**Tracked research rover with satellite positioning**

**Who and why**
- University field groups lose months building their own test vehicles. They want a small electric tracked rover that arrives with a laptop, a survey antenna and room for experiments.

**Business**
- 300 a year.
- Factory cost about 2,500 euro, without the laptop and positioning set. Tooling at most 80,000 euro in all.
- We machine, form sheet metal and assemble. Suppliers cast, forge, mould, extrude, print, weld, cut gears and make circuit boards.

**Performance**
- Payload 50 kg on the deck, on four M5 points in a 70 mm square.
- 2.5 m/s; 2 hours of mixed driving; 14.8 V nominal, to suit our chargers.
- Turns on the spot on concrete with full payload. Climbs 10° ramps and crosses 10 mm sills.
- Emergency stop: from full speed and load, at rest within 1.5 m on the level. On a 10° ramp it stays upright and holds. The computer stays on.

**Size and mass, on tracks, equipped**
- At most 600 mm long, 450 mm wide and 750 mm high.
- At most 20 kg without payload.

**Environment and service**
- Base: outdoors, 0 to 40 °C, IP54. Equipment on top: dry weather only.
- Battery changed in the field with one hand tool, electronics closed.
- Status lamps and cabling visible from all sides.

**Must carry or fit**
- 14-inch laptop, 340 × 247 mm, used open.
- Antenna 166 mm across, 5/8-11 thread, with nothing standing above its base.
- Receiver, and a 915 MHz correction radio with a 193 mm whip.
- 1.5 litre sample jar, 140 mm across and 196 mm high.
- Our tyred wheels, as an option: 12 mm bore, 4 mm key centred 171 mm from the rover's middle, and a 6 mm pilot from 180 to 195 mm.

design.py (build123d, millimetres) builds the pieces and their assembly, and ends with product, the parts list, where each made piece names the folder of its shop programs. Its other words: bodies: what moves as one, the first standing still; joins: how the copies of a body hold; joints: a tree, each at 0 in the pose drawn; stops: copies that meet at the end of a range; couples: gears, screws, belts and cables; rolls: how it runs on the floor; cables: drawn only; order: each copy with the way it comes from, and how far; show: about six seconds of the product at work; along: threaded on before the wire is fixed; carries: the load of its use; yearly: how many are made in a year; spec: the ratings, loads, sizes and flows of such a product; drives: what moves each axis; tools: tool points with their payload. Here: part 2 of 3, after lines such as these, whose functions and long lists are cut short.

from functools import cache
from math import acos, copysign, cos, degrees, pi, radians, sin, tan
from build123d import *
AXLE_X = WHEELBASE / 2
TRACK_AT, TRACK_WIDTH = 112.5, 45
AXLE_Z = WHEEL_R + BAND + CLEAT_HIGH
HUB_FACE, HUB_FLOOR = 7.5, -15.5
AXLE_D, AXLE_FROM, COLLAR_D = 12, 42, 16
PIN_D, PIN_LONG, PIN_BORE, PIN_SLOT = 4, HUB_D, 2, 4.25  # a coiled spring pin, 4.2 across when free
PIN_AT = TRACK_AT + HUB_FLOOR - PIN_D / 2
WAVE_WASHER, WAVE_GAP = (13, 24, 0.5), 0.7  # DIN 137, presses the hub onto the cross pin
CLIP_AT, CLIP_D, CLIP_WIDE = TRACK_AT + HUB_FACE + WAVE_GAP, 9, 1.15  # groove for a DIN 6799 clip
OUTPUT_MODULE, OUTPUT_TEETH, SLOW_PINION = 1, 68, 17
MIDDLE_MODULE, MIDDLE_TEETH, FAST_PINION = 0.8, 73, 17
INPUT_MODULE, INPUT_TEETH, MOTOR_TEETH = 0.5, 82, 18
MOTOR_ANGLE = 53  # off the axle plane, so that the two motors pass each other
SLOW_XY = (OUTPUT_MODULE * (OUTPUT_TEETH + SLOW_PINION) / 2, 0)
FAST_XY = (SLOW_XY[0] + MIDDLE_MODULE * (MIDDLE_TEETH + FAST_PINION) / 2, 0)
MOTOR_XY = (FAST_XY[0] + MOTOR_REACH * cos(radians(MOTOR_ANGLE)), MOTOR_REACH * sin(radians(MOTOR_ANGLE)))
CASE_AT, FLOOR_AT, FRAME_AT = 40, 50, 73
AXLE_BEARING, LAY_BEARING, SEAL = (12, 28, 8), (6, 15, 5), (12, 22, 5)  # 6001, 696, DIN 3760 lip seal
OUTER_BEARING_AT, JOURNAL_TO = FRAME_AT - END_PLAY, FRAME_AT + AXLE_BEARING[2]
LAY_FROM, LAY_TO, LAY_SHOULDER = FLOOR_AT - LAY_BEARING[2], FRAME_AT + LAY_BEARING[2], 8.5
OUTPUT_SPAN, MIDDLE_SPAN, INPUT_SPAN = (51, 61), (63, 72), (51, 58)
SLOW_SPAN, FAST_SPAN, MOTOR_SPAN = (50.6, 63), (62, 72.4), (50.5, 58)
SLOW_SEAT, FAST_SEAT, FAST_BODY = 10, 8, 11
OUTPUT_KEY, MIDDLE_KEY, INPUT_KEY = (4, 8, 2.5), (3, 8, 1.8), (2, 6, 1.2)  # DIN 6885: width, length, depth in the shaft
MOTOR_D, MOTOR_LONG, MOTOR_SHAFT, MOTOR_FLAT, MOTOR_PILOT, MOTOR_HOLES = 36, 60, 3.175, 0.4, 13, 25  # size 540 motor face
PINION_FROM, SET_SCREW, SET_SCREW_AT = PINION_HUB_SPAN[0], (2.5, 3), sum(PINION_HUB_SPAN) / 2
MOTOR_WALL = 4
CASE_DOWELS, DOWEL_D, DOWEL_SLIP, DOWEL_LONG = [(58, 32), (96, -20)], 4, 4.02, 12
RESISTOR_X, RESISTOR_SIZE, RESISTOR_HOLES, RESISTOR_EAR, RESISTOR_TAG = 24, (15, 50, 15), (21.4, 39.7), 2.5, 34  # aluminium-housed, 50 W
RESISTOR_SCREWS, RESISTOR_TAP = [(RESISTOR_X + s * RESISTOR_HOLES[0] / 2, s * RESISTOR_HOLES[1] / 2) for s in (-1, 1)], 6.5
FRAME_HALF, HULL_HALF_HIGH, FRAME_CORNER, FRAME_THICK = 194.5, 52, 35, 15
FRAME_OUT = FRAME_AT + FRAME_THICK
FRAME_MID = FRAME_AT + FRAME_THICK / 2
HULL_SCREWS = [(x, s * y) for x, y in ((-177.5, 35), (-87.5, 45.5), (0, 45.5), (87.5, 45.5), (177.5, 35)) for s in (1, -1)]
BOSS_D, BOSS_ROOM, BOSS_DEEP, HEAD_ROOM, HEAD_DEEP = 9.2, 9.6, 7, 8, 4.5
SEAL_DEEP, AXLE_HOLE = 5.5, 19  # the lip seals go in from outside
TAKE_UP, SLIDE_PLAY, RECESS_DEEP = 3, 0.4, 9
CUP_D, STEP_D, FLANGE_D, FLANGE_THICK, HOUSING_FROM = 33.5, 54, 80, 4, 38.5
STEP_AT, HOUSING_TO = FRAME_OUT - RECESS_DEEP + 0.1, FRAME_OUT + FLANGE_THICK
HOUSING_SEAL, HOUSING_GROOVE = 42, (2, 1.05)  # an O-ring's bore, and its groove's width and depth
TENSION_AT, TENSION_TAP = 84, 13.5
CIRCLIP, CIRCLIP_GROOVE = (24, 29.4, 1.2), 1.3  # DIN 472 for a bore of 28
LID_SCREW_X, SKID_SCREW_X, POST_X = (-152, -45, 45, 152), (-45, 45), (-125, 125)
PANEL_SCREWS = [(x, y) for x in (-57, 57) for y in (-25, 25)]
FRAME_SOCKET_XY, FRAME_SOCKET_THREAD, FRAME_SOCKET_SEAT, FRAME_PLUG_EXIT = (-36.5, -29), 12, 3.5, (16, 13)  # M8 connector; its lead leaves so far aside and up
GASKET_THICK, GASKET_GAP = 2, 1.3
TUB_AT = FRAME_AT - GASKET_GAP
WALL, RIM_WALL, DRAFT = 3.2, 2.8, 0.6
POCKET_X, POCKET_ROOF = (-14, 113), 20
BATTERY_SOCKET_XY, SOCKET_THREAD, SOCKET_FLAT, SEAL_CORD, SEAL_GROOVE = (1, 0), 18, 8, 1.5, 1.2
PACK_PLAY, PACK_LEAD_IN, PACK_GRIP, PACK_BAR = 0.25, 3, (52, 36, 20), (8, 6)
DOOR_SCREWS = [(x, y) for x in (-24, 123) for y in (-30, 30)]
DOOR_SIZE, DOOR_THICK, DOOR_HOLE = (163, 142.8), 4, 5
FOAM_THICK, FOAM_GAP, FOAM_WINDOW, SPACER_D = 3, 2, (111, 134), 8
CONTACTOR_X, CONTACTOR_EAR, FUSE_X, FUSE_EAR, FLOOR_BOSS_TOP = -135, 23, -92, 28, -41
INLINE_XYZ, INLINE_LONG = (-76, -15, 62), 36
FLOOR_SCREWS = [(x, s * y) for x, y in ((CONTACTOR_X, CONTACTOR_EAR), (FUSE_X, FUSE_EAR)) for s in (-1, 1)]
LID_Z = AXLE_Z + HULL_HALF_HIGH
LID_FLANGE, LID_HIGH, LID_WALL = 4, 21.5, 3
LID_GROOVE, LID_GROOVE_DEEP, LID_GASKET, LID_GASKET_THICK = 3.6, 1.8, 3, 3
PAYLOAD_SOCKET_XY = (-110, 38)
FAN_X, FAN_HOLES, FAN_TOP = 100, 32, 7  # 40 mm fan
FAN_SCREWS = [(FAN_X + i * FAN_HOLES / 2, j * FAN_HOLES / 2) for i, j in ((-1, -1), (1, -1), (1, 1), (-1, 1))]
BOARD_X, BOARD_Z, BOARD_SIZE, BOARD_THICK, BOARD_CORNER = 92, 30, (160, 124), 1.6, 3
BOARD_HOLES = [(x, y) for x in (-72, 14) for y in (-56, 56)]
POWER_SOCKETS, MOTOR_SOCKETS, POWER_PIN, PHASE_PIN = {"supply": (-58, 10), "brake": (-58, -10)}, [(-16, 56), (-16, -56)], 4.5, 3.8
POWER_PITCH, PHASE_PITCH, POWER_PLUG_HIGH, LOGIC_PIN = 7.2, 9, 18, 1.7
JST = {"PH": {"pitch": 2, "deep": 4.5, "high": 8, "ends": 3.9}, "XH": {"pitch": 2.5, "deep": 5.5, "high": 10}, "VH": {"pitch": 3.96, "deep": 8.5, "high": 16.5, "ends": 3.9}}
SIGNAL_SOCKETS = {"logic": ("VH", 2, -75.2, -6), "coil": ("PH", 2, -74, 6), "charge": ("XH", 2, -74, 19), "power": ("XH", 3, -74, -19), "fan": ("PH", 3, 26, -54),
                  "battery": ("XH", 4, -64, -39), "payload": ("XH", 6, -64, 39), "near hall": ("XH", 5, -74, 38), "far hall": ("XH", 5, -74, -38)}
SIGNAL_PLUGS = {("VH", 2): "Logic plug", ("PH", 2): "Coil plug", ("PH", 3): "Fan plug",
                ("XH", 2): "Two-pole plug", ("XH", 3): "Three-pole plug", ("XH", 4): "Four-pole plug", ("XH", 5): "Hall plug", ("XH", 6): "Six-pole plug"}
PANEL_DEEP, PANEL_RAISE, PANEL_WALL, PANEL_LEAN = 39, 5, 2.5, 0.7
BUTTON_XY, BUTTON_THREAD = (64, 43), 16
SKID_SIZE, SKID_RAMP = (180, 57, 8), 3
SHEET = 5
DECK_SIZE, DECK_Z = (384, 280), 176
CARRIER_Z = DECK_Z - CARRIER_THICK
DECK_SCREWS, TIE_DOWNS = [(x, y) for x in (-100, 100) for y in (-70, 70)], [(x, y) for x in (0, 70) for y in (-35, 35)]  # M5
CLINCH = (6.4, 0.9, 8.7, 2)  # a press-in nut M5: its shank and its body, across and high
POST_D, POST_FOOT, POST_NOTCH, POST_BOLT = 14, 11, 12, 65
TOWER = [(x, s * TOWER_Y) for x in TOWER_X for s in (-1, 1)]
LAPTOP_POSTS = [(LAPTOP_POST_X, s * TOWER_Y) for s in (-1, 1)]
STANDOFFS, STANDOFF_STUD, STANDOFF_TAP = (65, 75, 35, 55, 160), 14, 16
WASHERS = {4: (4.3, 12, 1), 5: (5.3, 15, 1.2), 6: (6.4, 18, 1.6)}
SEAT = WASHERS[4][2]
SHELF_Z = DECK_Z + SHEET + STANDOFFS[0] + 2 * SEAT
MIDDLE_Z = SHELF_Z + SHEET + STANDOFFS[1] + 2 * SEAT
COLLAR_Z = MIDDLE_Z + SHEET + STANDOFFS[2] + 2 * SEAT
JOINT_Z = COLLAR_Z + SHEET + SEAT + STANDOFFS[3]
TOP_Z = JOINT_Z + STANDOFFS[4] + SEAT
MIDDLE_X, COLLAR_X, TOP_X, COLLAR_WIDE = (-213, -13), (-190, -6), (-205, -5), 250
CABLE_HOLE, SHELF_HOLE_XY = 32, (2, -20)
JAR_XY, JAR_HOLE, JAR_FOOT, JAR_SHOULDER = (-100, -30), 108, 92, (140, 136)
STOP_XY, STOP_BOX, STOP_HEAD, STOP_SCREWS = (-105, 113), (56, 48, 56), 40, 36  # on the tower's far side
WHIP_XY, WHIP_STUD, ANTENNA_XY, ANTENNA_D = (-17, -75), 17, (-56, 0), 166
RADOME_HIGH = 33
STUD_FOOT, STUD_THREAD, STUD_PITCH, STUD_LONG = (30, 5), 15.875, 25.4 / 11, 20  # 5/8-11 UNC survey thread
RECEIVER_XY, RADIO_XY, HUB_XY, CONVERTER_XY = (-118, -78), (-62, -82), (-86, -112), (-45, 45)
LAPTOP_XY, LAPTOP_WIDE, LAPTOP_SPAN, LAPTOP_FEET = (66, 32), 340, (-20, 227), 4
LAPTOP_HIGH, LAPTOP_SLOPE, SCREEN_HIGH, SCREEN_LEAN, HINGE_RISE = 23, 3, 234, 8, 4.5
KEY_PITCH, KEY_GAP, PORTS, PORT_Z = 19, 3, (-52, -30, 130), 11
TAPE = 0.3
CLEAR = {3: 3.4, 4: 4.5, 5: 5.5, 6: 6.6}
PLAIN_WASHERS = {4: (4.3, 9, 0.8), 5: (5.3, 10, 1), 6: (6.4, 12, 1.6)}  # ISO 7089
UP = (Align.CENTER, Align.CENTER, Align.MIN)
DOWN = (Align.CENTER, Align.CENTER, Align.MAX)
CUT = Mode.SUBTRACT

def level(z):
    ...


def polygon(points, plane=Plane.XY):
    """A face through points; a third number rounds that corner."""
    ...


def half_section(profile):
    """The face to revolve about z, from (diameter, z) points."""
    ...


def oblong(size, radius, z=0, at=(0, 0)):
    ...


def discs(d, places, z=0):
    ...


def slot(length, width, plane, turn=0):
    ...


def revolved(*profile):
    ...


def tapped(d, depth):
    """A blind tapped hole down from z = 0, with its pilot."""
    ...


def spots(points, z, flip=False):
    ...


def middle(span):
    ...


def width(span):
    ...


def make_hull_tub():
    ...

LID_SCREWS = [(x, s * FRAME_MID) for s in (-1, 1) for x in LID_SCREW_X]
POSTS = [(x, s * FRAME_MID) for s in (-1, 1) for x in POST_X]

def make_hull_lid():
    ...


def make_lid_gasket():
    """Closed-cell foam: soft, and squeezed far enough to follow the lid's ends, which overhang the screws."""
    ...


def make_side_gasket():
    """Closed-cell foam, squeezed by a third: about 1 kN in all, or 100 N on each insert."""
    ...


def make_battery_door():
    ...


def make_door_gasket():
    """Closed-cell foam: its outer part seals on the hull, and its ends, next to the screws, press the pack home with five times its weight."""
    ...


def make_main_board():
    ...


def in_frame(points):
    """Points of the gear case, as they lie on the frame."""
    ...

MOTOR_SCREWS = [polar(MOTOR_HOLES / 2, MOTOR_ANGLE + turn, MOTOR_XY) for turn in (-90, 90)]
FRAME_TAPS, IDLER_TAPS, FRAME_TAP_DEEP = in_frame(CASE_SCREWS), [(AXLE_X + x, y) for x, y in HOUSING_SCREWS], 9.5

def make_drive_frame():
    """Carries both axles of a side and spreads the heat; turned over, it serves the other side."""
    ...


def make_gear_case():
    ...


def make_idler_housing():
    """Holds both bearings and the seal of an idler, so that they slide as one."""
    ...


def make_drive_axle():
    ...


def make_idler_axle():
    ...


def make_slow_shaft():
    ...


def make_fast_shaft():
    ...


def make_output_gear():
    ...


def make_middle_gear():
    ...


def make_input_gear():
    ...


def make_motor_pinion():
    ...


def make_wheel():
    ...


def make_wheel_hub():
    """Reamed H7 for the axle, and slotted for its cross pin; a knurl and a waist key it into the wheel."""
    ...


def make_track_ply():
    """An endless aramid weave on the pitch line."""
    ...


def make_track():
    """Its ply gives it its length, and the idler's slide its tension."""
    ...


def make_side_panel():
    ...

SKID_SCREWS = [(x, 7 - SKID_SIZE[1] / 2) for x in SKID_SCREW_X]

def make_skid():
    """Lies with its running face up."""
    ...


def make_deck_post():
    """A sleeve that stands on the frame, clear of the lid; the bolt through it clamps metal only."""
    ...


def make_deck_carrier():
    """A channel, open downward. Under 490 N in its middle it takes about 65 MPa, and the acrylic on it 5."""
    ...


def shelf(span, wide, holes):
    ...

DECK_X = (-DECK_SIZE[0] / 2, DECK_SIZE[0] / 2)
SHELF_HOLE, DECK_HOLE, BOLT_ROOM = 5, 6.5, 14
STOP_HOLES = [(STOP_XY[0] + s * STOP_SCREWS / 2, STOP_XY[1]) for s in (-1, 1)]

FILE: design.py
def make_deck():
    return shelf(DECK_X, DECK_SIZE[1], [(SHELF_HOLE, TOWER + LAPTOP_POSTS), (DECK_HOLE, DECK_SCREWS + TIE_DOWNS), (BOLT_ROOM, POSTS), (CABLE_HOLE, [PAYLOAD_SOCKET_XY])])


def make_laptop_shelf():
    return shelf(DECK_X, DECK_SIZE[1], [(SHELF_HOLE, TOWER + LAPTOP_POSTS + STOP_HOLES), (CLEAR[6], [STOP_XY]), (CABLE_HOLE, [SHELF_HOLE_XY])])


def make_middle_shelf():
    return shelf(MIDDLE_X, DECK_SIZE[1], [(SHELF_HOLE, TOWER)])


def make_jar_collar():
    return shelf(COLLAR_X, COLLAR_WIDE, [(SHELF_HOLE, TOWER), (JAR_HOLE, [JAR_XY]), (CLEAR[6], [WHIP_XY])])


def make_top_shelf():
    return shelf(TOP_X, DECK_SIZE[1], [(SHELF_HOLE, TOWER), (CLEAR[6], [ANTENNA_XY])])


STUD_TOP, STUD_NECK, STUD_TAP = STUD_FOOT[1] + STUD_LONG, (12.8, 4), 12
STUD_PROFILE = [(STUD_FOOT[0], 0), (STUD_FOOT[0], STUD_FOOT[1] - 0.5), (STUD_FOOT[0] - 1, STUD_FOOT[1]), (STUD_NECK[0], STUD_FOOT[1]), (STUD_NECK[0], STUD_FOOT[1] + STUD_NECK[1]),
                (STUD_THREAD, STUD_FOOT[1] + STUD_NECK[1]), (STUD_THREAD, STUD_TOP - 1.5), (STUD_THREAD - 3, STUD_TOP)]


def make_antenna_stud():
    with BuildPart() as part:
        revolve(half_section([(0, 0), *STUD_PROFILE, (0, STUD_TOP)]), Axis.Z)
        add(tapped(6, STUD_TAP), rotation=(180, 0, 0), mode=CUT)
    return part.part


# ================================================================ standard parts
def hexagon(flats, z=0):
    with BuildSketch(level(z)) as sketch:
        RegularPolygon(flats / 2, 6, major_radius=False)
    return sketch.sketch


def shank(d, length):
    return [(0, -length), (0.77 * d, -length), (d, 0.12 * d - length), (d, 0)]


def make_cap_screw(d, length):
    head, key = {3: (5.5, 2.5), 4: (7, 3), 6: (10, 5)}[d]
    with BuildPart() as part:
        revolve(half_section([*shank(d, length), (head, 0), (head, 0.9 * d), (0.9 * head, d), (0, d)]), Axis.Z)
        extrude(hexagon(key, d), -0.55 * d, mode=CUT)
    return part.part


def make_button_screw(d, length):
    head, high, key = 1.9 * d if d < 6 else 10.5, 0.55 * d, {3: 2, 4: 2.5, 5: 3, 6: 4}[d]
    with BuildPart() as part:
        revolve(half_section([*shank(d, length), (head, 0), (head, 0.15 * high), (0.9 * head, 0.45 * high, d / 2), (0.45 * head, high), (0, high)]), Axis.Z)
        extrude(hexagon(key, high), -0.6 * high, mode=CUT)
    return part.part


def make_tapping_screw(length):
    with BuildPart() as part:
        revolve(half_section([(0, -length), (0.6, -length), (2.9, 2.3 - length), (2.9, 0), (5.5, 0), (5.5, 1.4), (3.6, 2.4), (0, 2.4)]), Axis.Z)
        with Locations((0, 0, 2.4)):
            for turn in (0, 90):
                Box(3, 0.6, 1.3, rotation=(0, 0, turn), align=DOWN, mode=CUT)
    return part.part


def make_set_screw():
    with BuildPart() as part:
        revolve(half_section([*shank(*SET_SCREW), (0, 0)]), Axis.Z)
        extrude(hexagon(1.3), -1.2, mode=CUT)
    return part.part


def make_nut(d, flats, high):
    with BuildPart() as part:
        extrude(hexagon(flats), high)
        Hole(d / 2)
    return part.part


def make_lock_nut(d):
    flats, high, collar, top, whole = {4: (7, 3.2, 6.6, 5.6, 5), 6: (10, 5.2, 9.4, 8, 7)}[d]
    with BuildPart() as part:
        extrude(hexagon(flats), high)
        revolve(half_section([(0, high), (collar, high), (top, whole), (0, whole)]), Axis.Z)
        Hole(d / 2)
    return part.part


def make_ring(bore, outside, high, z=0):
    return revolved((bore, z), (outside, z), (outside, z + high), (bore, z + high))


def make_bearing(size, outer):
    bore, outside, high = size
    split = bore + 0.32 * (outside - bore)
    return make_ring(split + 0.4, outside, high) if outer else make_ring(bore, split, high)


def make_seal():
    bore, outside, high = SEAL
    return revolved((bore - 0.4, 2), (bore + 2, 0.5), (bore + 3.5, 0.5), (bore + 3.5, high - 1.2), (outside - 2.5, high - 1.2), (outside - 2.5, 0), (outside, 0), (outside, high), (bore + 1, high), (bore, 3))


def make_pin(d, length):
    return revolved((0, 0), (d - 0.8, 0), (d, 0.4), (d, length - 0.4), (d - 0.8, length), (0, length))


def make_spring_pin():
    return revolved((PIN_BORE, 0), (PIN_D - 0.4, 0), (PIN_D, 1), (PIN_D, PIN_LONG - 1), (PIN_D - 0.4, PIN_LONG), (PIN_BORE, PIN_LONG))


def make_key(key):
    with BuildPart() as part:
        extrude(slot(key[1], key[0], Plane((0, 0, 0), x_dir=(0, 0, 1), z_dir=(1, 0, 0))), key[0])
    return part.part


def make_clip():
    with BuildPart() as part:
        with BuildSketch():
            Circle(18.5 / 2)
            Circle(CLIP_D / 2, mode=CUT)
            Rectangle(10, 7.6, align=(Align.MIN, Align.CENTER), mode=CUT)
        extrude(amount=1.1)
    return part.part


def make_circlip():
    with BuildPart() as part:
        add(make_ring(*CIRCLIP))
        Box(CIRCLIP[1], 7, CIRCLIP[2], align=(Align.MIN, Align.CENTER, Align.MIN), mode=CUT)
    return part.part


def make_o_ring(bore):
    with BuildPart() as part:
        Torus((bore + SEAL_CORD) / 2, SEAL_CORD / 2)
    return part.part


def make_clinch_nut():
    shank_d, shank_high, body, high = CLINCH
    return revolved((5, -shank_high), (shank_d, -shank_high), (shank_d, 0), (body, 0), (body, high), (5, high))


def make_standoff(length):
    with BuildPart() as part:
        extrude(hexagon(8), length)
        revolve(half_section([*shank(4, STANDOFF_STUD), (0, 0)]), Axis.Z)
        with Locations((0, 0, length)):
            Hole(2, STANDOFF_TAP)
    return part.part


# ================================================================ bought units
ROTOR_SPAN = (10 - MOTOR_LONG, -8)


def make_motor_stator():
    with BuildPart() as part:
        ribs = [point for z in range(-10, ROTOR_SPAN[0], -5) for point in ((MOTOR_D, z), (MOTOR_D - 2, z - 0.5), (MOTOR_D - 2, z - 2), (MOTOR_D, z - 2.5))]
        bore, (back, front) = MOTOR_SHAFT + 0.1, ROTOR_SPAN
        revolve(half_section([(bore, 2), (MOTOR_PILOT - 0.04, 2), (MOTOR_PILOT - 0.04, 0), (MOTOR_D, 0), *ribs, (MOTOR_D, 1 - MOTOR_LONG), (MOTOR_D - 2, -MOTOR_LONG),
                              (0, -MOTOR_LONG), (0, back - 6.2), (bore, back - 6.2), (bore, back - 0.1), (15, back - 0.1), (15, front + 0.1), (bore, front + 0.1)]), Axis.Z)
        extrude(discs(3, [(0, -MOTOR_HOLES / 2), (0, MOTOR_HOLES / 2)]), -6, mode=CUT)
    return part.part


def make_motor_rotor():
    out, (back, front) = MOTOR_SPAN[1] - CASE_AT - 1, ROTOR_SPAN
    with BuildPart() as part:
        revolve(half_section([(0, back - 6), (MOTOR_SHAFT, back - 6), (MOTOR_SHAFT, back), (14.4, back), (14.4, front), (MOTOR_SHAFT, front), (MOTOR_SHAFT, out - 0.3), (MOTOR_SHAFT - 0.6, out), (0, out)]), Axis.Z)
        with Locations((MOTOR_SHAFT / 2 - MOTOR_FLAT, 0, 3)):
            Box(2, 4, out, align=(Align.MIN, Align.CENTER, Align.MIN), mode=CUT)
    return part.part


BATTERY_HIGH = POCKET_ROOF + HULL_HALF_HIGH


def make_battery():
    """Drafted like its pocket, which centres it closer than its socket asks; two fingers hook behind the bar in its foot."""
    with BuildPart() as part:
        extrude(oblong((width(POCKET_X) - 2 * PACK_PLAY, 2 * (TUB_AT - RIM_WALL - PACK_PLAY)), 6), BATTERY_HIGH, taper=DRAFT)
        chamfer(part.edges().group_by(Axis.Z)[-1], PACK_LEAD_IN)
        extrude(oblong(PACK_GRIP[:2], 6), PACK_GRIP[2], mode=CUT)
        Box(PACK_BAR[0], PACK_GRIP[1], PACK_BAR[1], align=UP)
        with Locations((BATTERY_SOCKET_XY[0] - middle(POCKET_X), BATTERY_SOCKET_XY[1], BATTERY_HIGH)):
            add(revolved((0, 0), (24, 0), (24, -3.5), (19, -3.5), (17, -4.5), (17, -12), (0, -12)), mode=CUT)
    return part.part


def make_panel_socket():
    """Its flange bears on z = 0, and the plug's side is up."""
    with BuildPart() as part:
        add(revolved((0, -15), (14, -15), (14, -12), (SOCKET_THREAD, -12), (SOCKET_THREAD, SEAL_GROOVE), (22, SEAL_GROOVE), (22, 0), (23, 0), (23, 3), (16, 3), (16, 10), (14, 12), (0, 12)))
        with Locations((SOCKET_FLAT, 0, 0)):
            Box(2, SOCKET_THREAD, 12, align=(Align.MIN, Align.CENTER, Align.MAX), mode=CUT)
    return part.part


def make_frame_socket():
    """Its hexagon seals on the frame at z = 0."""
    with BuildPart() as part:
        add(revolved((0, -8), (FRAME_SOCKET_THREAD, -8), (FRAME_SOCKET_THREAD, 0), (8, 0), (8, FRAME_SOCKET_SEAT + 6), (0, FRAME_SOCKET_SEAT + 6)))
        extrude(hexagon(15), FRAME_SOCKET_SEAT)
    return part.part


def make_frame_plug():
    aside, up = FRAME_PLUG_EXIT
    with BuildPart() as part:
        add(revolved((8, 0), (10.5, 0), (10.5, 8), (9, 8), (9, up + 4.5, 2), (0, up + 4.5), (0, 7), (8, 7)))
        with Locations(Location((0, 0, up), (-90, 0, 0))):
            Cone(3.5, 2.8, aside, align=UP)
    return part.part


def make_button():
    return revolved((0, -24), (12, -24), (12, -14), (BUTTON_THREAD, -14), (BUTTON_THREAD, 0), (18, 0), (18, 2), (15, 4, 4), (0, 4.5))


def make_charge_socket():
    """With its dust cap on."""
    return revolved((0, -24), (12, -24), (12, -14), (BUTTON_THREAD, -14), (BUTTON_THREAD, 0), (19, 0), (19, 2), (17, 2), (17, 7, 1), (0, 7))


def make_stop_box():
    with BuildPart() as part:
        extrude(oblong(STOP_BOX[:2], 5), STOP_BOX[2])
        fillet(part.edges().group_by(Axis.Z)[-1], 3)
        extrude(discs(4, [(x - STOP_XY[0], 0) for x, _ in STOP_HOLES]), 8, mode=CUT)
    return part.part


def make_stop_button():
    return revolved((0, 0), (29, 0), (29, 8), (22, 8), (22, 16), (STOP_HEAD, 18), (STOP_HEAD, 25, 3), (STOP_HEAD / 2, 28, 20), (0, 28))


def make_brake_resistor():
    wide, long, high = RESISTOR_SIZE
    holes = [(RESISTOR_X - x, y) for x, y in RESISTOR_SCREWS]
    with BuildPart() as part:
        Box(wide, long, high, align=UP)
        with Locations((0, 0, high)):
            with GridLocations(3.5, 1, 4, 1):
                Box(1.5, long, 2, align=DOWN, mode=CUT)
        for x, y in holes:
            extrude(oblong((2 * abs(x) - 2, 10), 1, at=(0.7 * x - copysign(2, x), y)), RESISTOR_EAR)
        extrude(discs(3.2, holes), RESISTOR_EAR, mode=CUT)
        with Locations((0, 0, high / 2)):
            Cylinder(1, 2 * RESISTOR_TAG, rotation=(90, 0, 0))
    return part.part


def make_fan():
    with BuildPart() as part:
        extrude(oblong((40, 40), 3), 10)
        Hole(19)
        extrude(discs(3.4, [(x - FAN_X, y) for x, y in FAN_SCREWS]), 10, mode=CUT)
        Cylinder(10, 9, align=UP)
        with PolarLocations(14.5, 4):
            Box(10, 2, 1.5, align=UP)
        with Locations((0, 0, 5.5)):
            with PolarLocations(13.5, 7):
                Box(9, 8, 0.8, rotation=(35, 0, 0))
    return part.part


def eared_box(size, ear, studs):
    with BuildPart() as part:
        extrude(oblong(size[:2], 2), size[2])
        extrude(slot(2 * ear + 11, 11, Plane.XY, 90), 3)
        extrude(discs(CLEAR[4], [(0, -ear), (0, ear)]), 3, mode=CUT)
        extrude(discs(7, studs, size[2]), 4)
    return part.part


def make_contactor():
    return eared_box((30, 32, 30), CONTACTOR_EAR, [(6, -9), (6, 9), (-9, 0)])


def make_fuse_holder():
    return eared_box((20, 44, 16), FUSE_EAR, [(0, -15), (0, 15)])


def make_inline_fuse():
    return revolved((0, 0), (6, 0), (10, 4), (10, INLINE_LONG - 4), (6, INLINE_LONG), (0, INLINE_LONG))


def make_plug(poles, pitch, deep, high, ends=None):
    """A keyed board socket with its plug in it, poles along y; ends is its length beyond the outer poles."""
    long = (poles - 1) * pitch + (ends or deep)
    with BuildPart() as part:
        extrude(polygon([(-deep / 2, -long / 2), (deep / 2, -long / 2), (deep / 2, long / 2 - deep / 4), (deep / 4, long / 2), (-deep / 2, long / 2)]), 0.6 * high)
        extrude(oblong((deep - 1.5, long - 1.5), min(1.5, 0.3 * deep), 0.6 * high), 0.4 * high)
    return part.part


def make_antenna_base():
    with BuildPart() as part:
        revolve(half_section([(STUD_THREAD, 0), (36, 0), (40, 8, 6), (130, 14, 30), (ANTENNA_D, 21, 2), (ANTENNA_D, 28), (0, 28), (0, STUD_LONG + 2), (STUD_THREAD, STUD_LONG + 2)]), Axis.Z)
        with Locations(Location((16, 35, 7), (0, 90, 0))):  # TNC socket and plug
            Cylinder(6, 36, align=UP)
    return part.part


def make_radome():
    rim = ANTENNA_D / 2 - 1.5
    with BuildPart() as part:
        with BuildSketch(Plane.XZ) as section:
            with BuildLine():
                crown = TangentArc((0, RADOME_HIGH), (rim, 3.5), tangent=(1, 0))
                Polyline(crown @ 1, (rim, 0), (0, 0), crown @ 0)
            make_face()
            fillet(section.vertices().sort_by_distance((rim, 3.5, 0))[0], 6)
        revolve(axis=Axis.Z)
    return part.part


def make_whip():
    return revolved((0, -WHIP_STUD), (6, -WHIP_STUD), (6, 0), (13, 0), (14, 40), (11, 60), (7, 190), (4, 193), (0, 193))


def make_jar():
    return revolved((0, 0), (JAR_FOOT, 0, 6), (*JAR_SHOULDER, 18), (84, 158), (84, 172), (81, 172), (81, 157), (136.5, 135, 16), (89.5, 1.5, 5), (0, 1.5))


def make_jar_lid():
    return revolved((84, 0), (88, 0), (88, 26, 16), (0, 36), (0, 12), (84, 12))


def make_receiver():
    with BuildPart() as part:
        extrude(oblong((56, 100), 3), 6)
        for x, y, size in ((-2, 14, (44, 56, 9)), (8, -40, (14, 18, 12)), (-14, -42, (9, 14, 7))):
            with Locations((x, y, 6)):
                Box(*size, align=UP)
    return part.part


def make_case(size, ribs=0):
    with BuildPart() as part:
        extrude(oblong(size[:2], 4), size[2])
        fillet(part.edges().group_by(Axis.Z)[-1], 1.5)
        if ribs:
            with Locations((0, 0, size[2])):
                with GridLocations(5, 1, ribs, 1):
                    Box(2, size[1], 2, align=DOWN, mode=CUT)
    return part.part


def make_lamp():
    return revolved((0, 0), (5.8, 0), (5.8, 1), (5, 1), (5, 8.6, 2.4), (0, 8.6))


KEY_DECK = Plane((0, 0, LAPTOP_HIGH), x_dir=(cos(radians(LAPTOP_SLOPE)), 0, -sin(radians(LAPTOP_SLOPE))), z_dir=(sin(radians(LAPTOP_SLOPE)), 0, cos(radians(LAPTOP_SLOPE))))
KEY_ROWS = [[1] * 13 + [1.75], [1.4] + [1] * 12 + [1.35], [1.7] + [1] * 11 + [2.05], [2.2] + [1] * 10 + [2.55], [1.2, 1, 1, 1, 5.3, 1, 1.1]]
KEYS_WIDE, KEYS_FROM, KEY_WELL, EAR_Y = sum(KEY_ROWS[0]) * KEY_PITCH, 42, 1.5, 120
PAD_Y, GRILLE_Y, POWER_KEY, POWER_KEY_X = -8, KEYS_WIDE / 2 + 15, (5, 20), 16


def on_keys(size, radius, x, y, z=0):
    return KEY_DECK * oblong(size, radius, z, (x, y))


def make_laptop_base():
    with BuildPart() as part:
        extrude(oblong((width(LAPTOP_SPAN), LAPTOP_WIDE), 12, at=(middle(LAPTOP_SPAN), 0)), LAPTOP_HIGH + 2)
        split(bisect_by=KEY_DECK, keep=Keep.BOTTOM)
        fillet(part.faces().sort_by(Axis.Z)[0].edges(), 4)
        extrude(on_keys((115, KEYS_WIDE + 4), 4, 83, 0), -KEY_WELL, mode=CUT)
        extrude(on_keys((74, 102), 4, 185, PAD_Y), -1.2, mode=CUT)  # a seam round the touch pad and its two buttons
        extrude([on_keys(size, 3, x, PAD_Y + y, -1.2).face() for size, x, y in (((57, 100), 177.5, 0), ((14, 49.5), 214, -25.25), ((14, 49.5), 214, 25.25))], 0.8)
        extrude(on_keys((POWER_KEY[0] + 1, POWER_KEY[1] + 1), 2.5, POWER_KEY_X, 0), -1, mode=CUT)
        for s in (-1, 1):  # speaker grilles
            extrude(on_keys((112, 17), 1, 84, s * GRILLE_Y), -0.3, mode=CUT)
            with Locations(*(KEY_DECK * Location((31 + 4 * k + 2 * (row % 2), s * GRILLE_Y + 3 * row), 45) for row in range(-2, 3) for k in range(27))):
                Box(1.9, 1.9, 1.2, align=DOWN, mode=CUT)
        with Locations(*((0, s * EAR_Y, LAPTOP_HIGH + HINGE_RISE) for s in (-1, 1))):
            Cylinder(5, 24, rotation=(90, 0, 0))
            Cylinder(2.05, 24, rotation=(90, 0, 0), mode=CUT)
        with Locations(*(Location((LAPTOP_SPAN[0], y, PORT_Z), (0, 90, 0)) for y in PORTS)):
            Cylinder(4, 9, align=UP, mode=CUT)
        extrude(discs(14, [(x, y) for x in (0, 110) for y in (-115, 95)]), -LAPTOP_FEET)
    return part.part


def make_laptop_key():
    with BuildPart() as part:
        extrude(on_keys(POWER_KEY, 2, POWER_KEY_X, 0, -1), 1.6)
    return part.part


def make_keyboard():
    keys = [(KEYS_FROM - 7.5, (k + 0.5) * KEYS_WIDE / 16 - KEYS_WIDE / 2, 14, KEYS_WIDE / 16) for k in range(16)]
    for row, units in enumerate(KEY_ROWS):
        keys += [(KEYS_FROM + (row + 0.5) * KEY_PITCH, (sum(units[:k]) + unit / 2) * KEY_PITCH - KEYS_WIDE / 2, KEY_PITCH, unit * KEY_PITCH) for k, unit in enumerate(units)]
    keys += [(KEYS_FROM + row * KEY_PITCH, KEYS_WIDE / 2 - k * KEY_PITCH, 10.5, KEY_PITCH) for row, k in ((4.75, 0.55), (4.75, 1.55), (4.75, 2.55), (4.25, 1.55))]
    with BuildPart() as part:
        extrude([on_keys((deep - KEY_GAP, wide - KEY_GAP), 2.5, x, y, -KEY_WELL).face() for x, y, deep, wide in keys], KEY_WELL + 0.6)
        ties = [((0.8, KEYS_WIDE - 12), 0.2, x, 0) for x in sorted({key[0] for key in keys})[:5]] + [((0.8, 200), 0.2, KEYS_FROM + 4.5 * KEY_PITCH, -30)]
        ties += [((100, 0.8), 0.2, 85, KEYS_WIDE / 2 - k * KEY_PITCH) for k in (0.55, 1.55, 2.55, 9.5)]
        extrude([on_keys(*tie, -KEY_WELL).face() for tie in ties], 0.2)
    return part.part


def screen_outline(inset, x):
    half, low, high = LAPTOP_WIDE / 2 - inset, 6 + inset, SCREEN_HIGH - inset
    return polygon([(-half, low), (half, low), (half, high, 12 - inset), (-half, high, 12 - inset)], Plane.YZ.offset(x))


def make_laptop_lid():
    with BuildPart() as part:
        extrude(screen_outline(0, -2), 5.5, dir=(1, 0, 0))
        extrude(screen_outline(2.5, 2.5), 1, dir=(1, 0, 0), mode=CUT)
        Cylinder(2, 2 * EAR_Y + 24, rotation=(90, 0, 0))
        Cylinder(4.2, 2 * EAR_Y - 24.4, rotation=(90, 0, 0))
        Box(4, 2 * EAR_Y - 24.4, 7, align=UP)
    return part.part


def make_screen():
    with BuildPart() as part:
        extrude(screen_outline(3.7, 2.5), 1, dir=(1, 0, 0))
    return part.part


def make_corner_pad():
    """Over a shelf's corner at the origin; the shelf lies toward +x and +y."""
    with BuildPart() as part:
        extrude(polygon([(-2, -2, 5), (26, -2, 1), (-2, 26, 1)], level(-2)), SHEET + 4)
        Box(30, 30, SHEET, align=Align.MIN, mode=CUT)
    return part.part


def make_tape(outline, over=None):
    """A strip that lies on a shelf, perhaps over a screw's head."""
    with BuildPart() as part:
        extrude(polygon(outline), TAPE, dir=(0, 0, 1))
        if over:
            with Locations(over):
                add(revolved((0, 0), (22, 0), (22, TAPE), (8, 3.4 + TAPE), (0, 3.4 + TAPE)))
                add(revolved((0, 0), (22, 0), (8, 3.4), (0, 3.4)), mode=CUT)
    return part.part


def make_jar_tape(outline, angle):
    """A strip that lies on the collar and runs up the jar's flank, at that angle round it."""
    flank = lambda z: (JAR_FOOT + (JAR_SHOULDER[0] - JAR_FOOT) * (COLLAR_Z - MIDDLE_Z + z) / JAR_SHOULDER[1]) / 2
    foot, high, sweep = flank(0) + 15, 30, 28
    section = polygon([(foot, 0), (foot, TAPE), (flank(TAPE) + TAPE, TAPE), (flank(high) + TAPE, high), (flank(high), high), (flank(0), 0)], Plane.XZ)
    with BuildPart() as part:
        add(make_tape(outline))
        revolve(Location(JAR_XY, angle - sweep / 2) * section, Axis((*JAR_XY, 0), (0, 0, 1)), revolution_arc=sweep)
    return part.part


def make_folded_tape(flat, hanging, y, plane=Plane.XY, over=None):
    """A strip that lies on a face and hangs down over its near edge at y."""
    with BuildPart() as part:
        add(plane * make_tape(flat, over))
        extrude(polygon(hanging, Plane.XZ.offset(-y - TAPE)), TAPE, dir=(0, -1, 0))
    return part.part


def make_tape_wrap(wide, long, thick):
    with BuildPart() as part:
        extrude(slot(wide, thick, Plane.XY) - slot(wide - 2 * TAPE, thick - 2 * TAPE, Plane.XY), long / 2, both=True)
    return part.part


def make_lead_plug(d, long, tip_d, tip_long):
    return revolved((0, 0), (0.6 * d, 0), (d, 0.3 * long), (d, long), (tip_d, long), (tip_d, long + tip_long), (0, long + tip_long))


# ================================================================ where things stand
SIDES = [Location((0, 0, AXLE_Z), (90, 0, 0)), Location((0, 0, AXLE_Z), (-90, 0, 0))]  # near, far
PANELS = [SIDES[0], Rot(0, 0, 180) * SIDES[0]]
HULL, LID, DOOR = Pos(0, 0, AXLE_Z), Pos(0, 0, LID_Z), Pos(0, 0, AXLE_Z - HULL_HALF_HIGH - FOAM_GAP)
BOARD = Pos(BOARD_X, 0, AXLE_Z + BOARD_Z)
BOARD_TOP = AXLE_Z + BOARD_Z + BOARD_THICK
LAPTOP = Pos(*LAPTOP_XY, SHELF_Z + SHEET + LAPTOP_FEET)
HINGE = LAPTOP * Pos(0, 0, LAPTOP_HIGH + HINGE_RISE)
FLIP = Rot(180, 0, 0)
SHELF_SCREWS = spots(LAPTOP_POSTS, SHELF_Z + SHEET) + spots(TOWER, TOP_Z + SHEET)
SHELF_LEVELS = [(DECK_Z, [], TOWER + LAPTOP_POSTS), (SHELF_Z, TOWER + LAPTOP_POSTS, TOWER), (MIDDLE_Z, TOWER, TOWER), (COLLAR_Z, TOWER, TOWER), (TOP_Z, TOWER, [])]
TOWER_WASHERS = [spots(places, z) for low, under, over in SHELF_LEVELS for places, z in ((under, low - SEAT), (over, low + SHEET)) if places]  # layer by layer
CARRIER, STOP = Pos(0, 0, CARRIER_Z), Pos(*STOP_XY, SHELF_Z + SHEET)
TENSIONER = Location((FRAME_HALF, 0, TENSION_AT), (0, 90, 0))
PANEL_SOCKETS = [HULL * Pos(*BATTERY_SOCKET_XY, POCKET_ROOF) * FLIP, LID * Pos(*PAYLOAD_SOCKET_XY, LID_HIGH)]


def meshed(turn, teeth, next_teeth, direction):
    """How far the next gear is turned, so that its gap meets this one's tooth."""
    return direction + 180 + (180 + (direction - turn) * teeth) / next_teeth


SLOW_TURN = meshed(0, OUTPUT_TEETH, SLOW_PINION, 0)
FAST_TURN = meshed(SLOW_TURN, MIDDLE_TEETH, FAST_PINION, 0)
MOTOR_TURN = meshed(FAST_TURN, INPUT_TEETH, MOTOR_TEETH, MOTOR_ANGLE)
CASE = Pos(-AXLE_X, 0)
SLOW, FAST, ROTOR = (CASE * Location(xy, turn) for xy, turn in ((SLOW_XY, SLOW_TURN), (FAST_XY, FAST_TURN), (MOTOR_XY, MOTOR_TURN)))
STUB_TURN = Rot(0, 0, 90)  # a whole number of teeth on wheel and gear
DRIVE, IDLER = CASE * STUB_TURN, Pos(AXLE_X, 0) * STUB_TURN


def both(*places):
    """Places on one side, on the near and then the far one."""
    return [side * place for side in SIDES for place in places]


def along(shafts, *ats):
    return both(*(shaft * Pos(0, 0, at) for shaft in shafts for at in ats))


def keyed(shaft, d, key, span):
    return both(shaft * Pos(d / 2 - key[2], 0, middle(span)))


def between(a, b, y):
    """Midway between two points (x, z) that hang at y, with z along the line."""
    return Plane(((a[0] + b[0]) / 2, y, (a[1] + b[1]) / 2), x_dir=(b[1] - a[1], 0, a[0] - b[0]), z_dir=(b[0] - a[0], 0, b[1] - a[1])).location


def corner_places(span, wide, z):
    return [Location((x, y * wide / 2, z), turn) for x, y, turn in ((span[0], -1, 0), (span[1], -1, 90), (span[1], 1, 180), (span[0], 1, 270))]


def sockets(*kind):
    return [BOARD * Pos(x, y, BOARD_THICK) for series, poles, x, y in SIGNAL_SOCKETS.values() if (series, poles) == kind]


COIL_Y, COIL = -149, [(-70, 255), (-92, 155), (-56, 86), (2, 96), (36, 178), (2, 255)]
HANK_Y, HANK, HANK_HALF = -163, [(-14, 318), (60, 236)], 12
FERRITE_XYZ = (14, 35, 556)
SPARE_PLUG_XYZ = (66, -152, 195)  # taped up short, so that it hangs above the track
RECEIVER_LAMPS, HUB_LAMPS = [(-141, -110), (-121, -123), (-96, -104)], [(-112, -108), (-102, -96)]
GREEN_LAMPS, AMBER_LAMP = [(-94, -91, 6), (-112, -123, 18)], (-99, -117, 6)
TAPES = {"Near tape": (TOP_Z, [(-204, -97), (-190, -50), (-122, -76), (-135, -128)], TOWER[0]),
         "Far tape": (TOP_Z, [(-192, 78), (-176, 124), (-138, 120), (-148, 92), (-168, 66)], TOWER[1]),
         "Foot tape": (TOP_Z, [(-165, -17), (-140, 22), (-92, 2), (-130, -41)], None),
         "Front tape": (TOP_Z, [(-118, -48), (-104, -21), (-8, -34), (-8, -73), (-52, -82), (-84, -56)], None),
         "Far collar tape": (COLLAR_Z, [(-30, 57), (-7, 60), (-7, 98), (-22, 100)], None)}
JAR_TAPES = {"Left collar tape": ([(-188, -53), (-188, 2), (-166, 6), (-160, -46)], 174), "Right collar tape": ([(-43, -28), (-10, -26), (-12, -62), (-50, -68)], -17)}

if __name__ == "__main__":
    tapes = {name: Pos(0, 0, z + SHEET) * make_tape(outline, over) for name, (z, outline, over) in TAPES.items()}
    tapes.update({name: Pos(0, 0, COLLAR_Z + SHEET) * make_jar_tape(*strip) for name, strip in JAR_TAPES.items()})
    corner_tape = make_folded_tape([(-55, -86), (-8, -76), (22, -103), (42, -132), (42, -145), (14, -145), (0, -126), (-44, -126), (-44, -112), (-52, -110)],
                                   [(42, TAPE), (25, TAPE), (26, -18), (30, -44), (43, -64), (38, -30)], -145, over=TOWER[2])
    middle_tape = make_folded_tape([(-58, -140), (-16, -140), (-15, -104), (-22, -122)], [(-58, TAPE), (-16, TAPE), (-18, -12), (-52, -8)], -140)
    laptop_tape = make_folded_tape([(56, -170), (132, -170), (102, -158), (100, -142), (62, -141)],
                                   [(56, 20.3), (132, 16.3), (121, 0), (134, -34), (136, -70), (123, -76), (114, -40), (97, -2), (56, 6)], -172, KEY_DECK)
    wheel, track, frame, panel, case = make_wheel(), make_track(), make_drive_frame(), make_side_panel(), make_gear_case()

    output_gear, middle_gear, input_gear, pinion = make_output_gear(), make_middle_gear(), make_input_gear(), make_motor_pinion()
    drive_axle, idler_axle, slow_shaft, fast_shaft = make_drive_axle(), make_idler_axle(), make_slow_shaft(), make_fast_shaft()
    gasket, housing, skid, post = make_side_gasket(), make_idler_housing(), make_skid(), make_deck_post()
    stator, rotor, socket, clip, circlip, hub = make_motor_stator(), make_motor_rotor(), make_panel_socket(), make_clip(), make_circlip(), make_wheel_hub()
    frame_socket, frame_plug, resistor = make_frame_socket(), make_frame_plug(), make_brake_resistor()
    cap = {size: make_cap_screw(*size) for size in ((3, 8), (4, 10), (4, 12), (4, 35), (4, 40), (6, POST_BOLT))}
    dome = {size: make_button_screw(*size) for size in ((3, 6), (3, 8), (4, 8), (4, 12), (5, 12), (6, 16))}
    washer, thick = {d: make_ring(*size) for d, size in WASHERS.items()}, {d: size[2] for d, size in WASHERS.items()}
    plain, plain_thick = {d: make_ring(*size) for d, size in PLAIN_WASHERS.items()}, {d: size[2] for d, size in PLAIN_WASHERS.items()}
    standoff = [make_standoff(length) for length in STANDOFFS]
    signal = {(series, poles): make_plug(poles, **JST[series]) for series, poles in SIGNAL_PLUGS}
    power_plug = make_plug(2, POWER_PITCH, 8, POWER_PLUG_HIGH)
    motor_plug, pad, usb_plug, wrap = make_plug(3, PHASE_PITCH, 8, POWER_PLUG_HIGH), make_corner_pad(), make_lead_plug(13, 26, 8, 8), make_tape_wrap(32, 40, 5.8)
    keys = [make_key(key) for key in (OUTPUT_KEY, MIDDLE_KEY, INPUT_KEY)]
    set_screw, fan_screw, nut, socket_nut, button_nut = make_set_screw(), make_tapping_screw(16), make_lock_nut(4), make_nut(SOCKET_THREAD, 22, 4), make_ring(BUTTON_THREAD, 20, 3)
    screen = HINGE * Rot(0, -SCREEN_LEAN, 0)
    assembly = Compound(children=[
        HULL * make_hull_tub(),  # Hull tub-1
        LID * make_hull_lid(),  # Hull lid-1
        LID * Pos(0, 0, (LID_GROOVE_DEEP - LID_GASKET_THICK) / 2) * make_lid_gasket(),  # Lid gasket-1
        *[place * gasket for place in both(Pos(0, 0, TUB_AT - (GASKET_THICK - GASKET_GAP) / 2))],  # Side gasket
        *[place * frame for place in both(Pos(0, 0, FRAME_AT))],  # Drive frame
        *[place * case for place in along([CASE], CASE_AT)],  # Gear case
        *[place * housing for place in both(Pos(AXLE_X, 0, HOUSING_FROM))],  # Idler housing
        *[place * make_o_ring(HOUSING_SEAL) for place in both(Pos(AXLE_X, 0, (STEP_AT + FRAME_OUT - RECESS_DEEP - HOUSING_GROOVE[1]) / 2))],  # Housing seal
        *[place * circlip for place in both(Pos(AXLE_X, 0, AXLE_FROM - CIRCLIP[2]))],  # Circlip
        *[place * plain[5] for place in both(*spots(IDLER_TAPS, HOUSING_TO))],  # Housing washer
        *[place * dome[5, 12] for place in both(*spots(IDLER_TAPS, HOUSING_TO + plain_thick[5]))],  # Housing screw
        *[place * plain[4] for place in both(TENSIONER)],  # Tension washer
        *[place * cap[4, 35] for place in both(TENSIONER * Pos(0, 0, plain_thick[4]))],  # Tension screw
        *[place * drive_axle for place in along([DRIVE], AXLE_FROM)],  # Drive axle
        *[place * idler_axle for place in along([IDLER], AXLE_FROM)],  # Idler axle
        *[place * output_gear for place in along([DRIVE], OUTPUT_SPAN[0])],  # Output gear
        *[place * slow_shaft for place in along([SLOW], LAY_FROM)],  # Slow shaft
        *[place * middle_gear for place in along([SLOW], MIDDLE_SPAN[0])],  # Middle gear
        *[place * fast_shaft for place in along([FAST], LAY_FROM)],  # Fast shaft
        *[place * input_gear for place in along([FAST], INPUT_SPAN[0])],  # Input gear
        *[place * pinion for place in along([ROTOR], PINION_FROM)],  # Motor pinion
        *[place * keys[0] for place in keyed(DRIVE, AXLE_D, OUTPUT_KEY, OUTPUT_SPAN)],  # Output key
        *[place * keys[1] for place in keyed(SLOW, SLOW_SEAT, MIDDLE_KEY, MIDDLE_SPAN)],  # Middle key
        *[place * keys[2] for place in keyed(FAST, FAST_SEAT, INPUT_KEY, INPUT_SPAN)],  # Input key
        *[place * set_screw for place in both(ROTOR * Location((MOTOR_SHAFT / 2 - MOTOR_FLAT + SET_SCREW[1], 0, SET_SCREW_AT), (0, 90, 0)))],  # Set screw
        *[place * stator for place in both(CASE * Location((*MOTOR_XY, CASE_AT), MOTOR_ANGLE))],  # Motor stator
        *[place * rotor for place in along([ROTOR], CASE_AT)],  # Motor rotor
        *[place * cap[3, 8] for place in both(*spots(in_frame(MOTOR_SCREWS), CASE_AT + MOTOR_WALL))],  # Motor screw
        *[place * make_bearing(AXLE_BEARING, True) for place in along([DRIVE, IDLER], AXLE_FROM, OUTER_BEARING_AT)],  # Axle bearing outer
        *[place * make_bearing(AXLE_BEARING, False) for place in along([DRIVE, IDLER], AXLE_FROM, OUTER_BEARING_AT)],  # Axle bearing inner
        *[place * make_bearing(LAY_BEARING, True) for place in along([SLOW, FAST], LAY_FROM, OUTER_BEARING_AT)],  # Lay bearing outer
        *[place * make_bearing(LAY_BEARING, False) for place in along([SLOW, FAST], LAY_FROM, OUTER_BEARING_AT)],  # Lay bearing inner
        *[place * make_seal() for place in both(DRIVE * Pos(0, 0, FRAME_OUT - SEAL_DEEP), IDLER * Pos(0, 0, HOUSING_TO - SEAL_DEEP))],  # Shaft seal
        *[place * make_pin(DOWEL_D, DOWEL_LONG) for place in both(*spots(in_frame(CASE_DOWELS), FRAME_AT - DOWEL_LONG / 2))],  # Dowel
        *[place * cap[4, 40] for place in both(*spots(FRAME_TAPS, CASE_AT, flip=True))],  # Case screw
        *[place * resistor for place in both(CASE * Pos(RESISTOR_X, 0, CASE_AT) * Rot(0, 180, 0))],  # Brake resistor
        *[place * dome[3, 8] for place in both(*spots(in_frame(RESISTOR_SCREWS), CASE_AT - RESISTOR_EAR, flip=True))],  # Resistor screw
        *[place * cap[4, 10] for place in both(*spots(HULL_SCREWS, FRAME_OUT - HEAD_DEEP))],  # Frame screw
        *[place * make_ring(4, 5, 6, -6) for place in both(*spots(HULL_SCREWS, FRAME_AT + BOSS_DEEP))],  # Side insert
        *[HULL * place * make_ring(4, 5, 6, -6) for place in spots(DOOR_SCREWS, -HULL_HALF_HIGH, flip=True) + spots(FLOOR_SCREWS, FLOOR_BOSS_TOP)],  # Floor insert
        *[BOARD * place * make_ring(3, 4, 6, -6) for place in spots(BOARD_HOLES, 0)],  # Board insert
        *[place * frame_socket for place in both(Pos(*FRAME_SOCKET_XY, FRAME_OUT))],  # Frame socket
        *[place * frame_plug for place in both(Pos(*FRAME_SOCKET_XY, FRAME_OUT + FRAME_SOCKET_SEAT))],  # Frame plug
        *[place * wheel for place in along([DRIVE, IDLER], TRACK_AT)],  # Wheel
        *[place * hub for place in along([DRIVE, IDLER], TRACK_AT)],  # Wheel hub
        *[place * make_ring(*WAVE_WASHER) for place in along([DRIVE, IDLER], TRACK_AT + HUB_FACE)],  # Wave washer
        *[place * Rot(0, 90, 0) * Pos(0, 0, -PIN_LONG / 2) * make_spring_pin() for place in along([DRIVE, IDLER], PIN_AT)],  # Cross pin
        *[place * clip for place in along([DRIVE, IDLER], CLIP_AT)],  # Wheel clip
        *[place * track for place in both(Pos(0, 0, TRACK_AT))],  # Track
        *[place * make_track_ply() for place in both(Pos(0, 0, TRACK_AT))],  # Track ply
        *[place * Pos(0, 0, FRAME_OUT) * panel for place in PANELS],  # Side panel
        *[place * dome[4, 8] for place in both(*spots(PANEL_SCREWS, FRAME_OUT + PANEL_WALL))],  # Panel screw
        PANELS[0] * Pos(*BUTTON_XY, FRAME_OUT + PANEL_DEEP) * make_button(),  # Power button-1
        PANELS[1] * Pos(*BUTTON_XY, FRAME_OUT + PANEL_DEEP) * make_charge_socket(),  # Charge socket-1
        *[place * Pos(*BUTTON_XY, FRAME_OUT + PANEL_DEEP - PANEL_WALL - 3) * button_nut for place in PANELS],  # Button nut
        *[Rot(0, 0, turn) * HULL * Pos(0, SKID_SCREWS[0][1] - FRAME_MID, -HULL_HALF_HIGH) * FLIP * skid for turn in (0, 180)],  # Skid
        *[HULL * place * cap[4, 12] for place in spots([(x, s * FRAME_MID) for s in (-1, 1) for x in SKID_SCREW_X], HEAD_DEEP - HULL_HALF_HIGH - SKID_SIZE[2], flip=True)],  # Skid screw
        HULL * Pos(middle(POCKET_X), 0, -HULL_HALF_HIGH) * make_battery(),  # Battery-1
        DOOR * make_door_gasket(),  # Door gasket-1
        *[DOOR * place * make_ring(4.3, SPACER_D, FOAM_GAP) for place in spots(DOOR_SCREWS, 0)],  # Door spacer
        DOOR * Pos(0, 0, -DOOR_THICK) * make_battery_door(),  # Battery door-1
        *[DOOR * place * dome[4, 12] for place in spots(DOOR_SCREWS, -DOOR_THICK, flip=True)],  # Door screw
        PANEL_SOCKETS[0] * socket,  # Battery socket-1
        PANEL_SOCKETS[1] * socket,  # Payload socket-1
        *[place * Pos(0, 0, SEAL_GROOVE / 2) * make_o_ring(SOCKET_THREAD) for place in PANEL_SOCKETS],  # Socket seal
        HULL * Pos(*BATTERY_SOCKET_XY, POCKET_ROOF + WALL) * socket_nut,  # Socket nut-1
        LID * Pos(*PAYLOAD_SOCKET_XY, LID_HIGH - LID_WALL - 4) * socket_nut,  # Socket nut-2
        HULL * Pos(CONTACTOR_X, 0, FLOOR_BOSS_TOP) * make_contactor(),  # Contactor-1
        HULL * Pos(FUSE_X, 0, FLOOR_BOSS_TOP) * make_fuse_holder(),  # Main fuse-1
        Pos(INLINE_XYZ) * make_inline_fuse(),  # Logic fuse-1
        *[HULL * place * dome[4, 8] for place in spots(FLOOR_SCREWS, FLOOR_BOSS_TOP + 3)],  # Floor screw
        BOARD * make_main_board(),  # Main board-1
        *[BOARD * place * dome[3, 6] for place in spots(BOARD_HOLES, BOARD_THICK)],  # Board screw
        BOARD * Pos(*POWER_SOCKETS["supply"], BOARD_THICK) * power_plug,  # Supply plug-1
        BOARD * Pos(*POWER_SOCKETS["brake"], BOARD_THICK) * power_plug,  # Brake plug-1
        *[BOARD * Location((x, y, BOARD_THICK), copysign(90, y)) * motor_plug for x, y in MOTOR_SOCKETS],  # Motor plug
        *[place * signal["VH", 2] for place in sockets("VH", 2)],  # Logic plug
        *[place * signal["PH", 2] for place in sockets("PH", 2)],  # Coil plug
        *[place * signal["PH", 3] for place in sockets("PH", 3)],  # Fan plug
        *[place * signal["XH", 2] for place in sockets("XH", 2)],  # Two-pole plug
        *[place * signal["XH", 3] for place in sockets("XH", 3)],  # Three-pole plug
        *[place * signal["XH", 4] for place in sockets("XH", 4)],  # Four-pole plug
        *[place * signal["XH", 5] for place in sockets("XH", 5)],  # Hall plug
        *[place * signal["XH", 6] for place in sockets("XH", 6)],  # Six-pole plug
        LID * Pos(FAN_X, 0, FAN_TOP - 10) * make_fan(),  # Fan-1
        *[LID * place * fan_screw for place in spots(FAN_SCREWS, FAN_TOP - 10, flip=True)],  # Fan screw
        *[LID * place * dome[4, 12] for place in spots(LID_SCREWS, LID_FLANGE)],  # Lid screw
        *[LID * place * post for place in spots(POSTS, 0)],  # Deck post
        CARRIER * make_deck_carrier(),  # Deck carrier-1
        *[CARRIER * place * make_clinch_nut() for place in spots(DECK_SCREWS + TIE_DOWNS, 0, flip=True)],  # Carrier nut
        *[place * plain[6] for place in spots(POSTS, DECK_Z)],  # Post washer
        *[place * cap[6, POST_BOLT] for place in spots(POSTS, DECK_Z + plain_thick[6])],  # Post bolt
        Pos(0, 0, DECK_Z) * make_deck(),  # Deck-1
        *[place * washer[5] for place in spots(DECK_SCREWS, DECK_Z + SHEET)],  # Deck washer
        *[place * dome[5, 12] for place in spots(DECK_SCREWS, DECK_Z + SHEET + thick[5])],  # Deck screw
        *[place * washer[4] for layer in TOWER_WASHERS for place in layer],  # Tower washer
        *[place * standoff[0] for place in spots(TOWER + LAPTOP_POSTS, DECK_Z + SHEET + SEAT)],  # Deck standoff
        *[place * washer[4] for place in spots(TOWER + LAPTOP_POSTS, DECK_Z, flip=True)],  # Standoff washer
        *[place * nut for place in spots(TOWER + LAPTOP_POSTS, DECK_Z - thick[4], flip=True)],  # Standoff nut
        Pos(0, 0, SHELF_Z) * make_laptop_shelf(),  # Laptop shelf-1
        *[place * standoff[1] for place in spots(TOWER, SHELF_Z + SHEET + SEAT)],  # Shelf standoff
        Pos(0, 0, MIDDLE_Z) * make_middle_shelf(),  # Middle shelf-1
        *[place * standoff[2] for place in spots(TOWER, MIDDLE_Z + SHEET + SEAT)],  # Middle standoff
        Pos(0, 0, COLLAR_Z) * make_jar_collar(),  # Jar collar-1
        *[place * standoff[3] for place in spots(TOWER, COLLAR_Z + SHEET + SEAT)],  # Collar standoff
        *[place * standoff[4] for place in spots(TOWER, JOINT_Z)],  # Top standoff
        Pos(0, 0, TOP_Z) * make_top_shelf(),  # Top shelf-1
        *[place * washer[4] for place in SHELF_SCREWS],  # Shelf washer
        *[place * Pos(0, 0, thick[4]) * dome[4, 12] for place in SHELF_SCREWS],  # Shelf screw
        Pos(*ANTENNA_XY, TOP_Z + SHEET) * make_antenna_stud(),  # Antenna stud-1
        Pos(*ANTENNA_XY, TOP_Z) * FLIP * washer[6],  # Stud washer-1
        Pos(*ANTENNA_XY, TOP_Z - thick[6]) * FLIP * dome[6, 16],  # Stud screw-1
        Pos(*ANTENNA_XY, TOP_Z + SHEET + STUD_FOOT[1]) * make_antenna_base(),  # Antenna base-1
        Pos(*ANTENNA_XY, TOP_Z + SHEET + STUD_FOOT[1] + 28) * make_radome(),  # Radome-1
        Pos(*WHIP_XY, COLLAR_Z + SHEET) * make_whip(),  # Radio whip-1
        Pos(*WHIP_XY, COLLAR_Z) * FLIP * make_lock_nut(6),  # Whip nut-1
        Pos(*JAR_XY, MIDDLE_Z + SHEET) * make_jar(),  # Jar-1
        Pos(*JAR_XY, MIDDLE_Z + SHEET + 160) * make_jar_lid(),  # Jar lid-1
        Pos(*RECEIVER_XY, SHELF_Z + SHEET) * make_receiver(),  # Receiver-1
        *[place * make_lamp() for place in spots(RECEIVER_LAMPS, SHELF_Z + SHEET + 6)],  # Receiver lamp
        *[Pos(x, y, SHELF_Z + SHEET + z) * make_lamp() for x, y, z in GREEN_LAMPS],  # Green lamp
        Pos(0, 0, SHELF_Z + SHEET) * Pos(AMBER_LAMP) * make_lamp(),  # Amber lamp-1
        STOP * make_stop_box(),  # Stop box-1
        STOP * Location((0, STOP_BOX[1] / 2, STOP_BOX[2] / 2), (-90, 0, 0)) * make_stop_button(),  # Stop button-1
        *[place * washer[4] for place in spots(STOP_HOLES, SHELF_Z, flip=True)],  # Stop washer
        *[place * dome[4, 12] for place in spots(STOP_HOLES, SHELF_Z - thick[4], flip=True)],  # Stop screw
        Pos(*RADIO_XY, SHELF_Z + SHEET) * make_case((48, 90, 24)),  # Radio-1
        Pos(*HUB_XY, DECK_Z + SHEET) * make_case((90, 44, 16)),  # Hub-1
        *[place * make_lamp() for place in spots(HUB_LAMPS, DECK_Z + SHEET + 16)],  # Hub lamp
        Pos(*CONVERTER_XY, DECK_Z + SHEET) * make_case((58, 64, 22), ribs=9),  # Converter-1
        LAPTOP * make_laptop_base(),  # Laptop base-1
        LAPTOP * make_keyboard(),  # Keyboard-1
        LAPTOP * make_laptop_key(),  # Laptop key-1
        screen * make_laptop_lid(),  # Laptop lid-1
        screen * make_screen(),  # Screen-1
        *[LAPTOP * Location((LAPTOP_SPAN[0] - 26, y, PORT_Z), (0, 90, 0)) * usb_plug for y in PORTS[:2]],  # USB plug
        LAPTOP * Location((LAPTOP_SPAN[0] - 62, PORTS[2], PORT_Z), (0, 90, 0)) * make_lead_plug(17, 62, 8, 8),  # Wireless stick-1
        *[place * pad for place in corner_places(TOP_X, DECK_SIZE[1], TOP_Z) + corner_places(COLLAR_X, COLLAR_WIDE, COLLAR_Z)[:2]],  # Corner pad
        tapes["Near tape"],  # Near tape-1
        tapes["Far tape"],  # Far tape-1
        tapes["Foot tape"],  # Foot tape-1
        tapes["Front tape"],  # Front tape-1
        tapes["Left collar tape"],  # Left collar tape-1
        tapes["Right collar tape"],  # Right collar tape-1
        tapes["Far collar tape"],  # Far collar tape-1
        Pos(0, 0, TOP_Z + SHEET) * corner_tape,  # Corner tape-1
        Pos(0, 0, MIDDLE_Z + SHEET) * middle_tape,  # Middle tape-1
        LAPTOP * laptop_tape,  # Laptop tape-1
        *[between(COIL[k], COIL[k + 1], COIL_Y) * wrap for k in (1, 2)],  # Coil tape
        between(*COIL[3:5], COIL_Y) * Pos(0, 0, 4) * make_tape_wrap(36, 50, 5.8),  # Wide coil tape-1
        between((-65, 250), (-17, 250), -DECK_SIZE[1] / 2 - 6.2) * make_tape_wrap(46, 46, 12.4),  # Hanger tape-1
        between(*HANK, HANK_Y) * make_tape_wrap(32, 50, 8.4),  # Hank tape-1
        Pos(FERRITE_XYZ) * make_ring(5, 14, 16, -8),  # Ferrite-1
        Pos(SPARE_PLUG_XYZ) * FLIP * make_lead_plug(10, 28, 5.5, 9),  # Spare plug-1
    ])


# ================================================================ the product
def copies(name, *numbers):
    return [f"{name}-{n}" for n in numbers]


def every(name, count):
    return copies(name, *range(1, count + 1))


def of_side(side, name, count=1, *picks):
    """Copies on the near (0) or far (1) side."""
    return copies(name, *(side * count + n for n in picks or range(1, count + 1)))


def made(name, material, finish, **more):
    return {name: {"folder": name.lower().replace(" ", "_"), "material": material, "finish": finish, **more}}


def unit(name, material, finish, grams, **more):
    return {"bought": name, "material": material, "finish": finish, "grams": grams, **more}


def thread(male, d, pitch, z0, z1, x=0, y=0):
    return {"male": male, "d": d, "pitch": pitch, "from": [x, y, z0], "to": [x, y, z1]}


def standoff_unit(length):
    return unit(f"hexagon standoff M4 x {length}, male {STANDOFF_STUD} long and female, 8 across flats", "aluminium 6061-T6", "aluminium", round(0.15 * length),
                threads=[thread(True, 4, 0.7, 0, -STANDOFF_STUD), thread(False, 4, 0.7, length, length - STANDOFF_TAP)])


def point(place):
    return list(place.position)
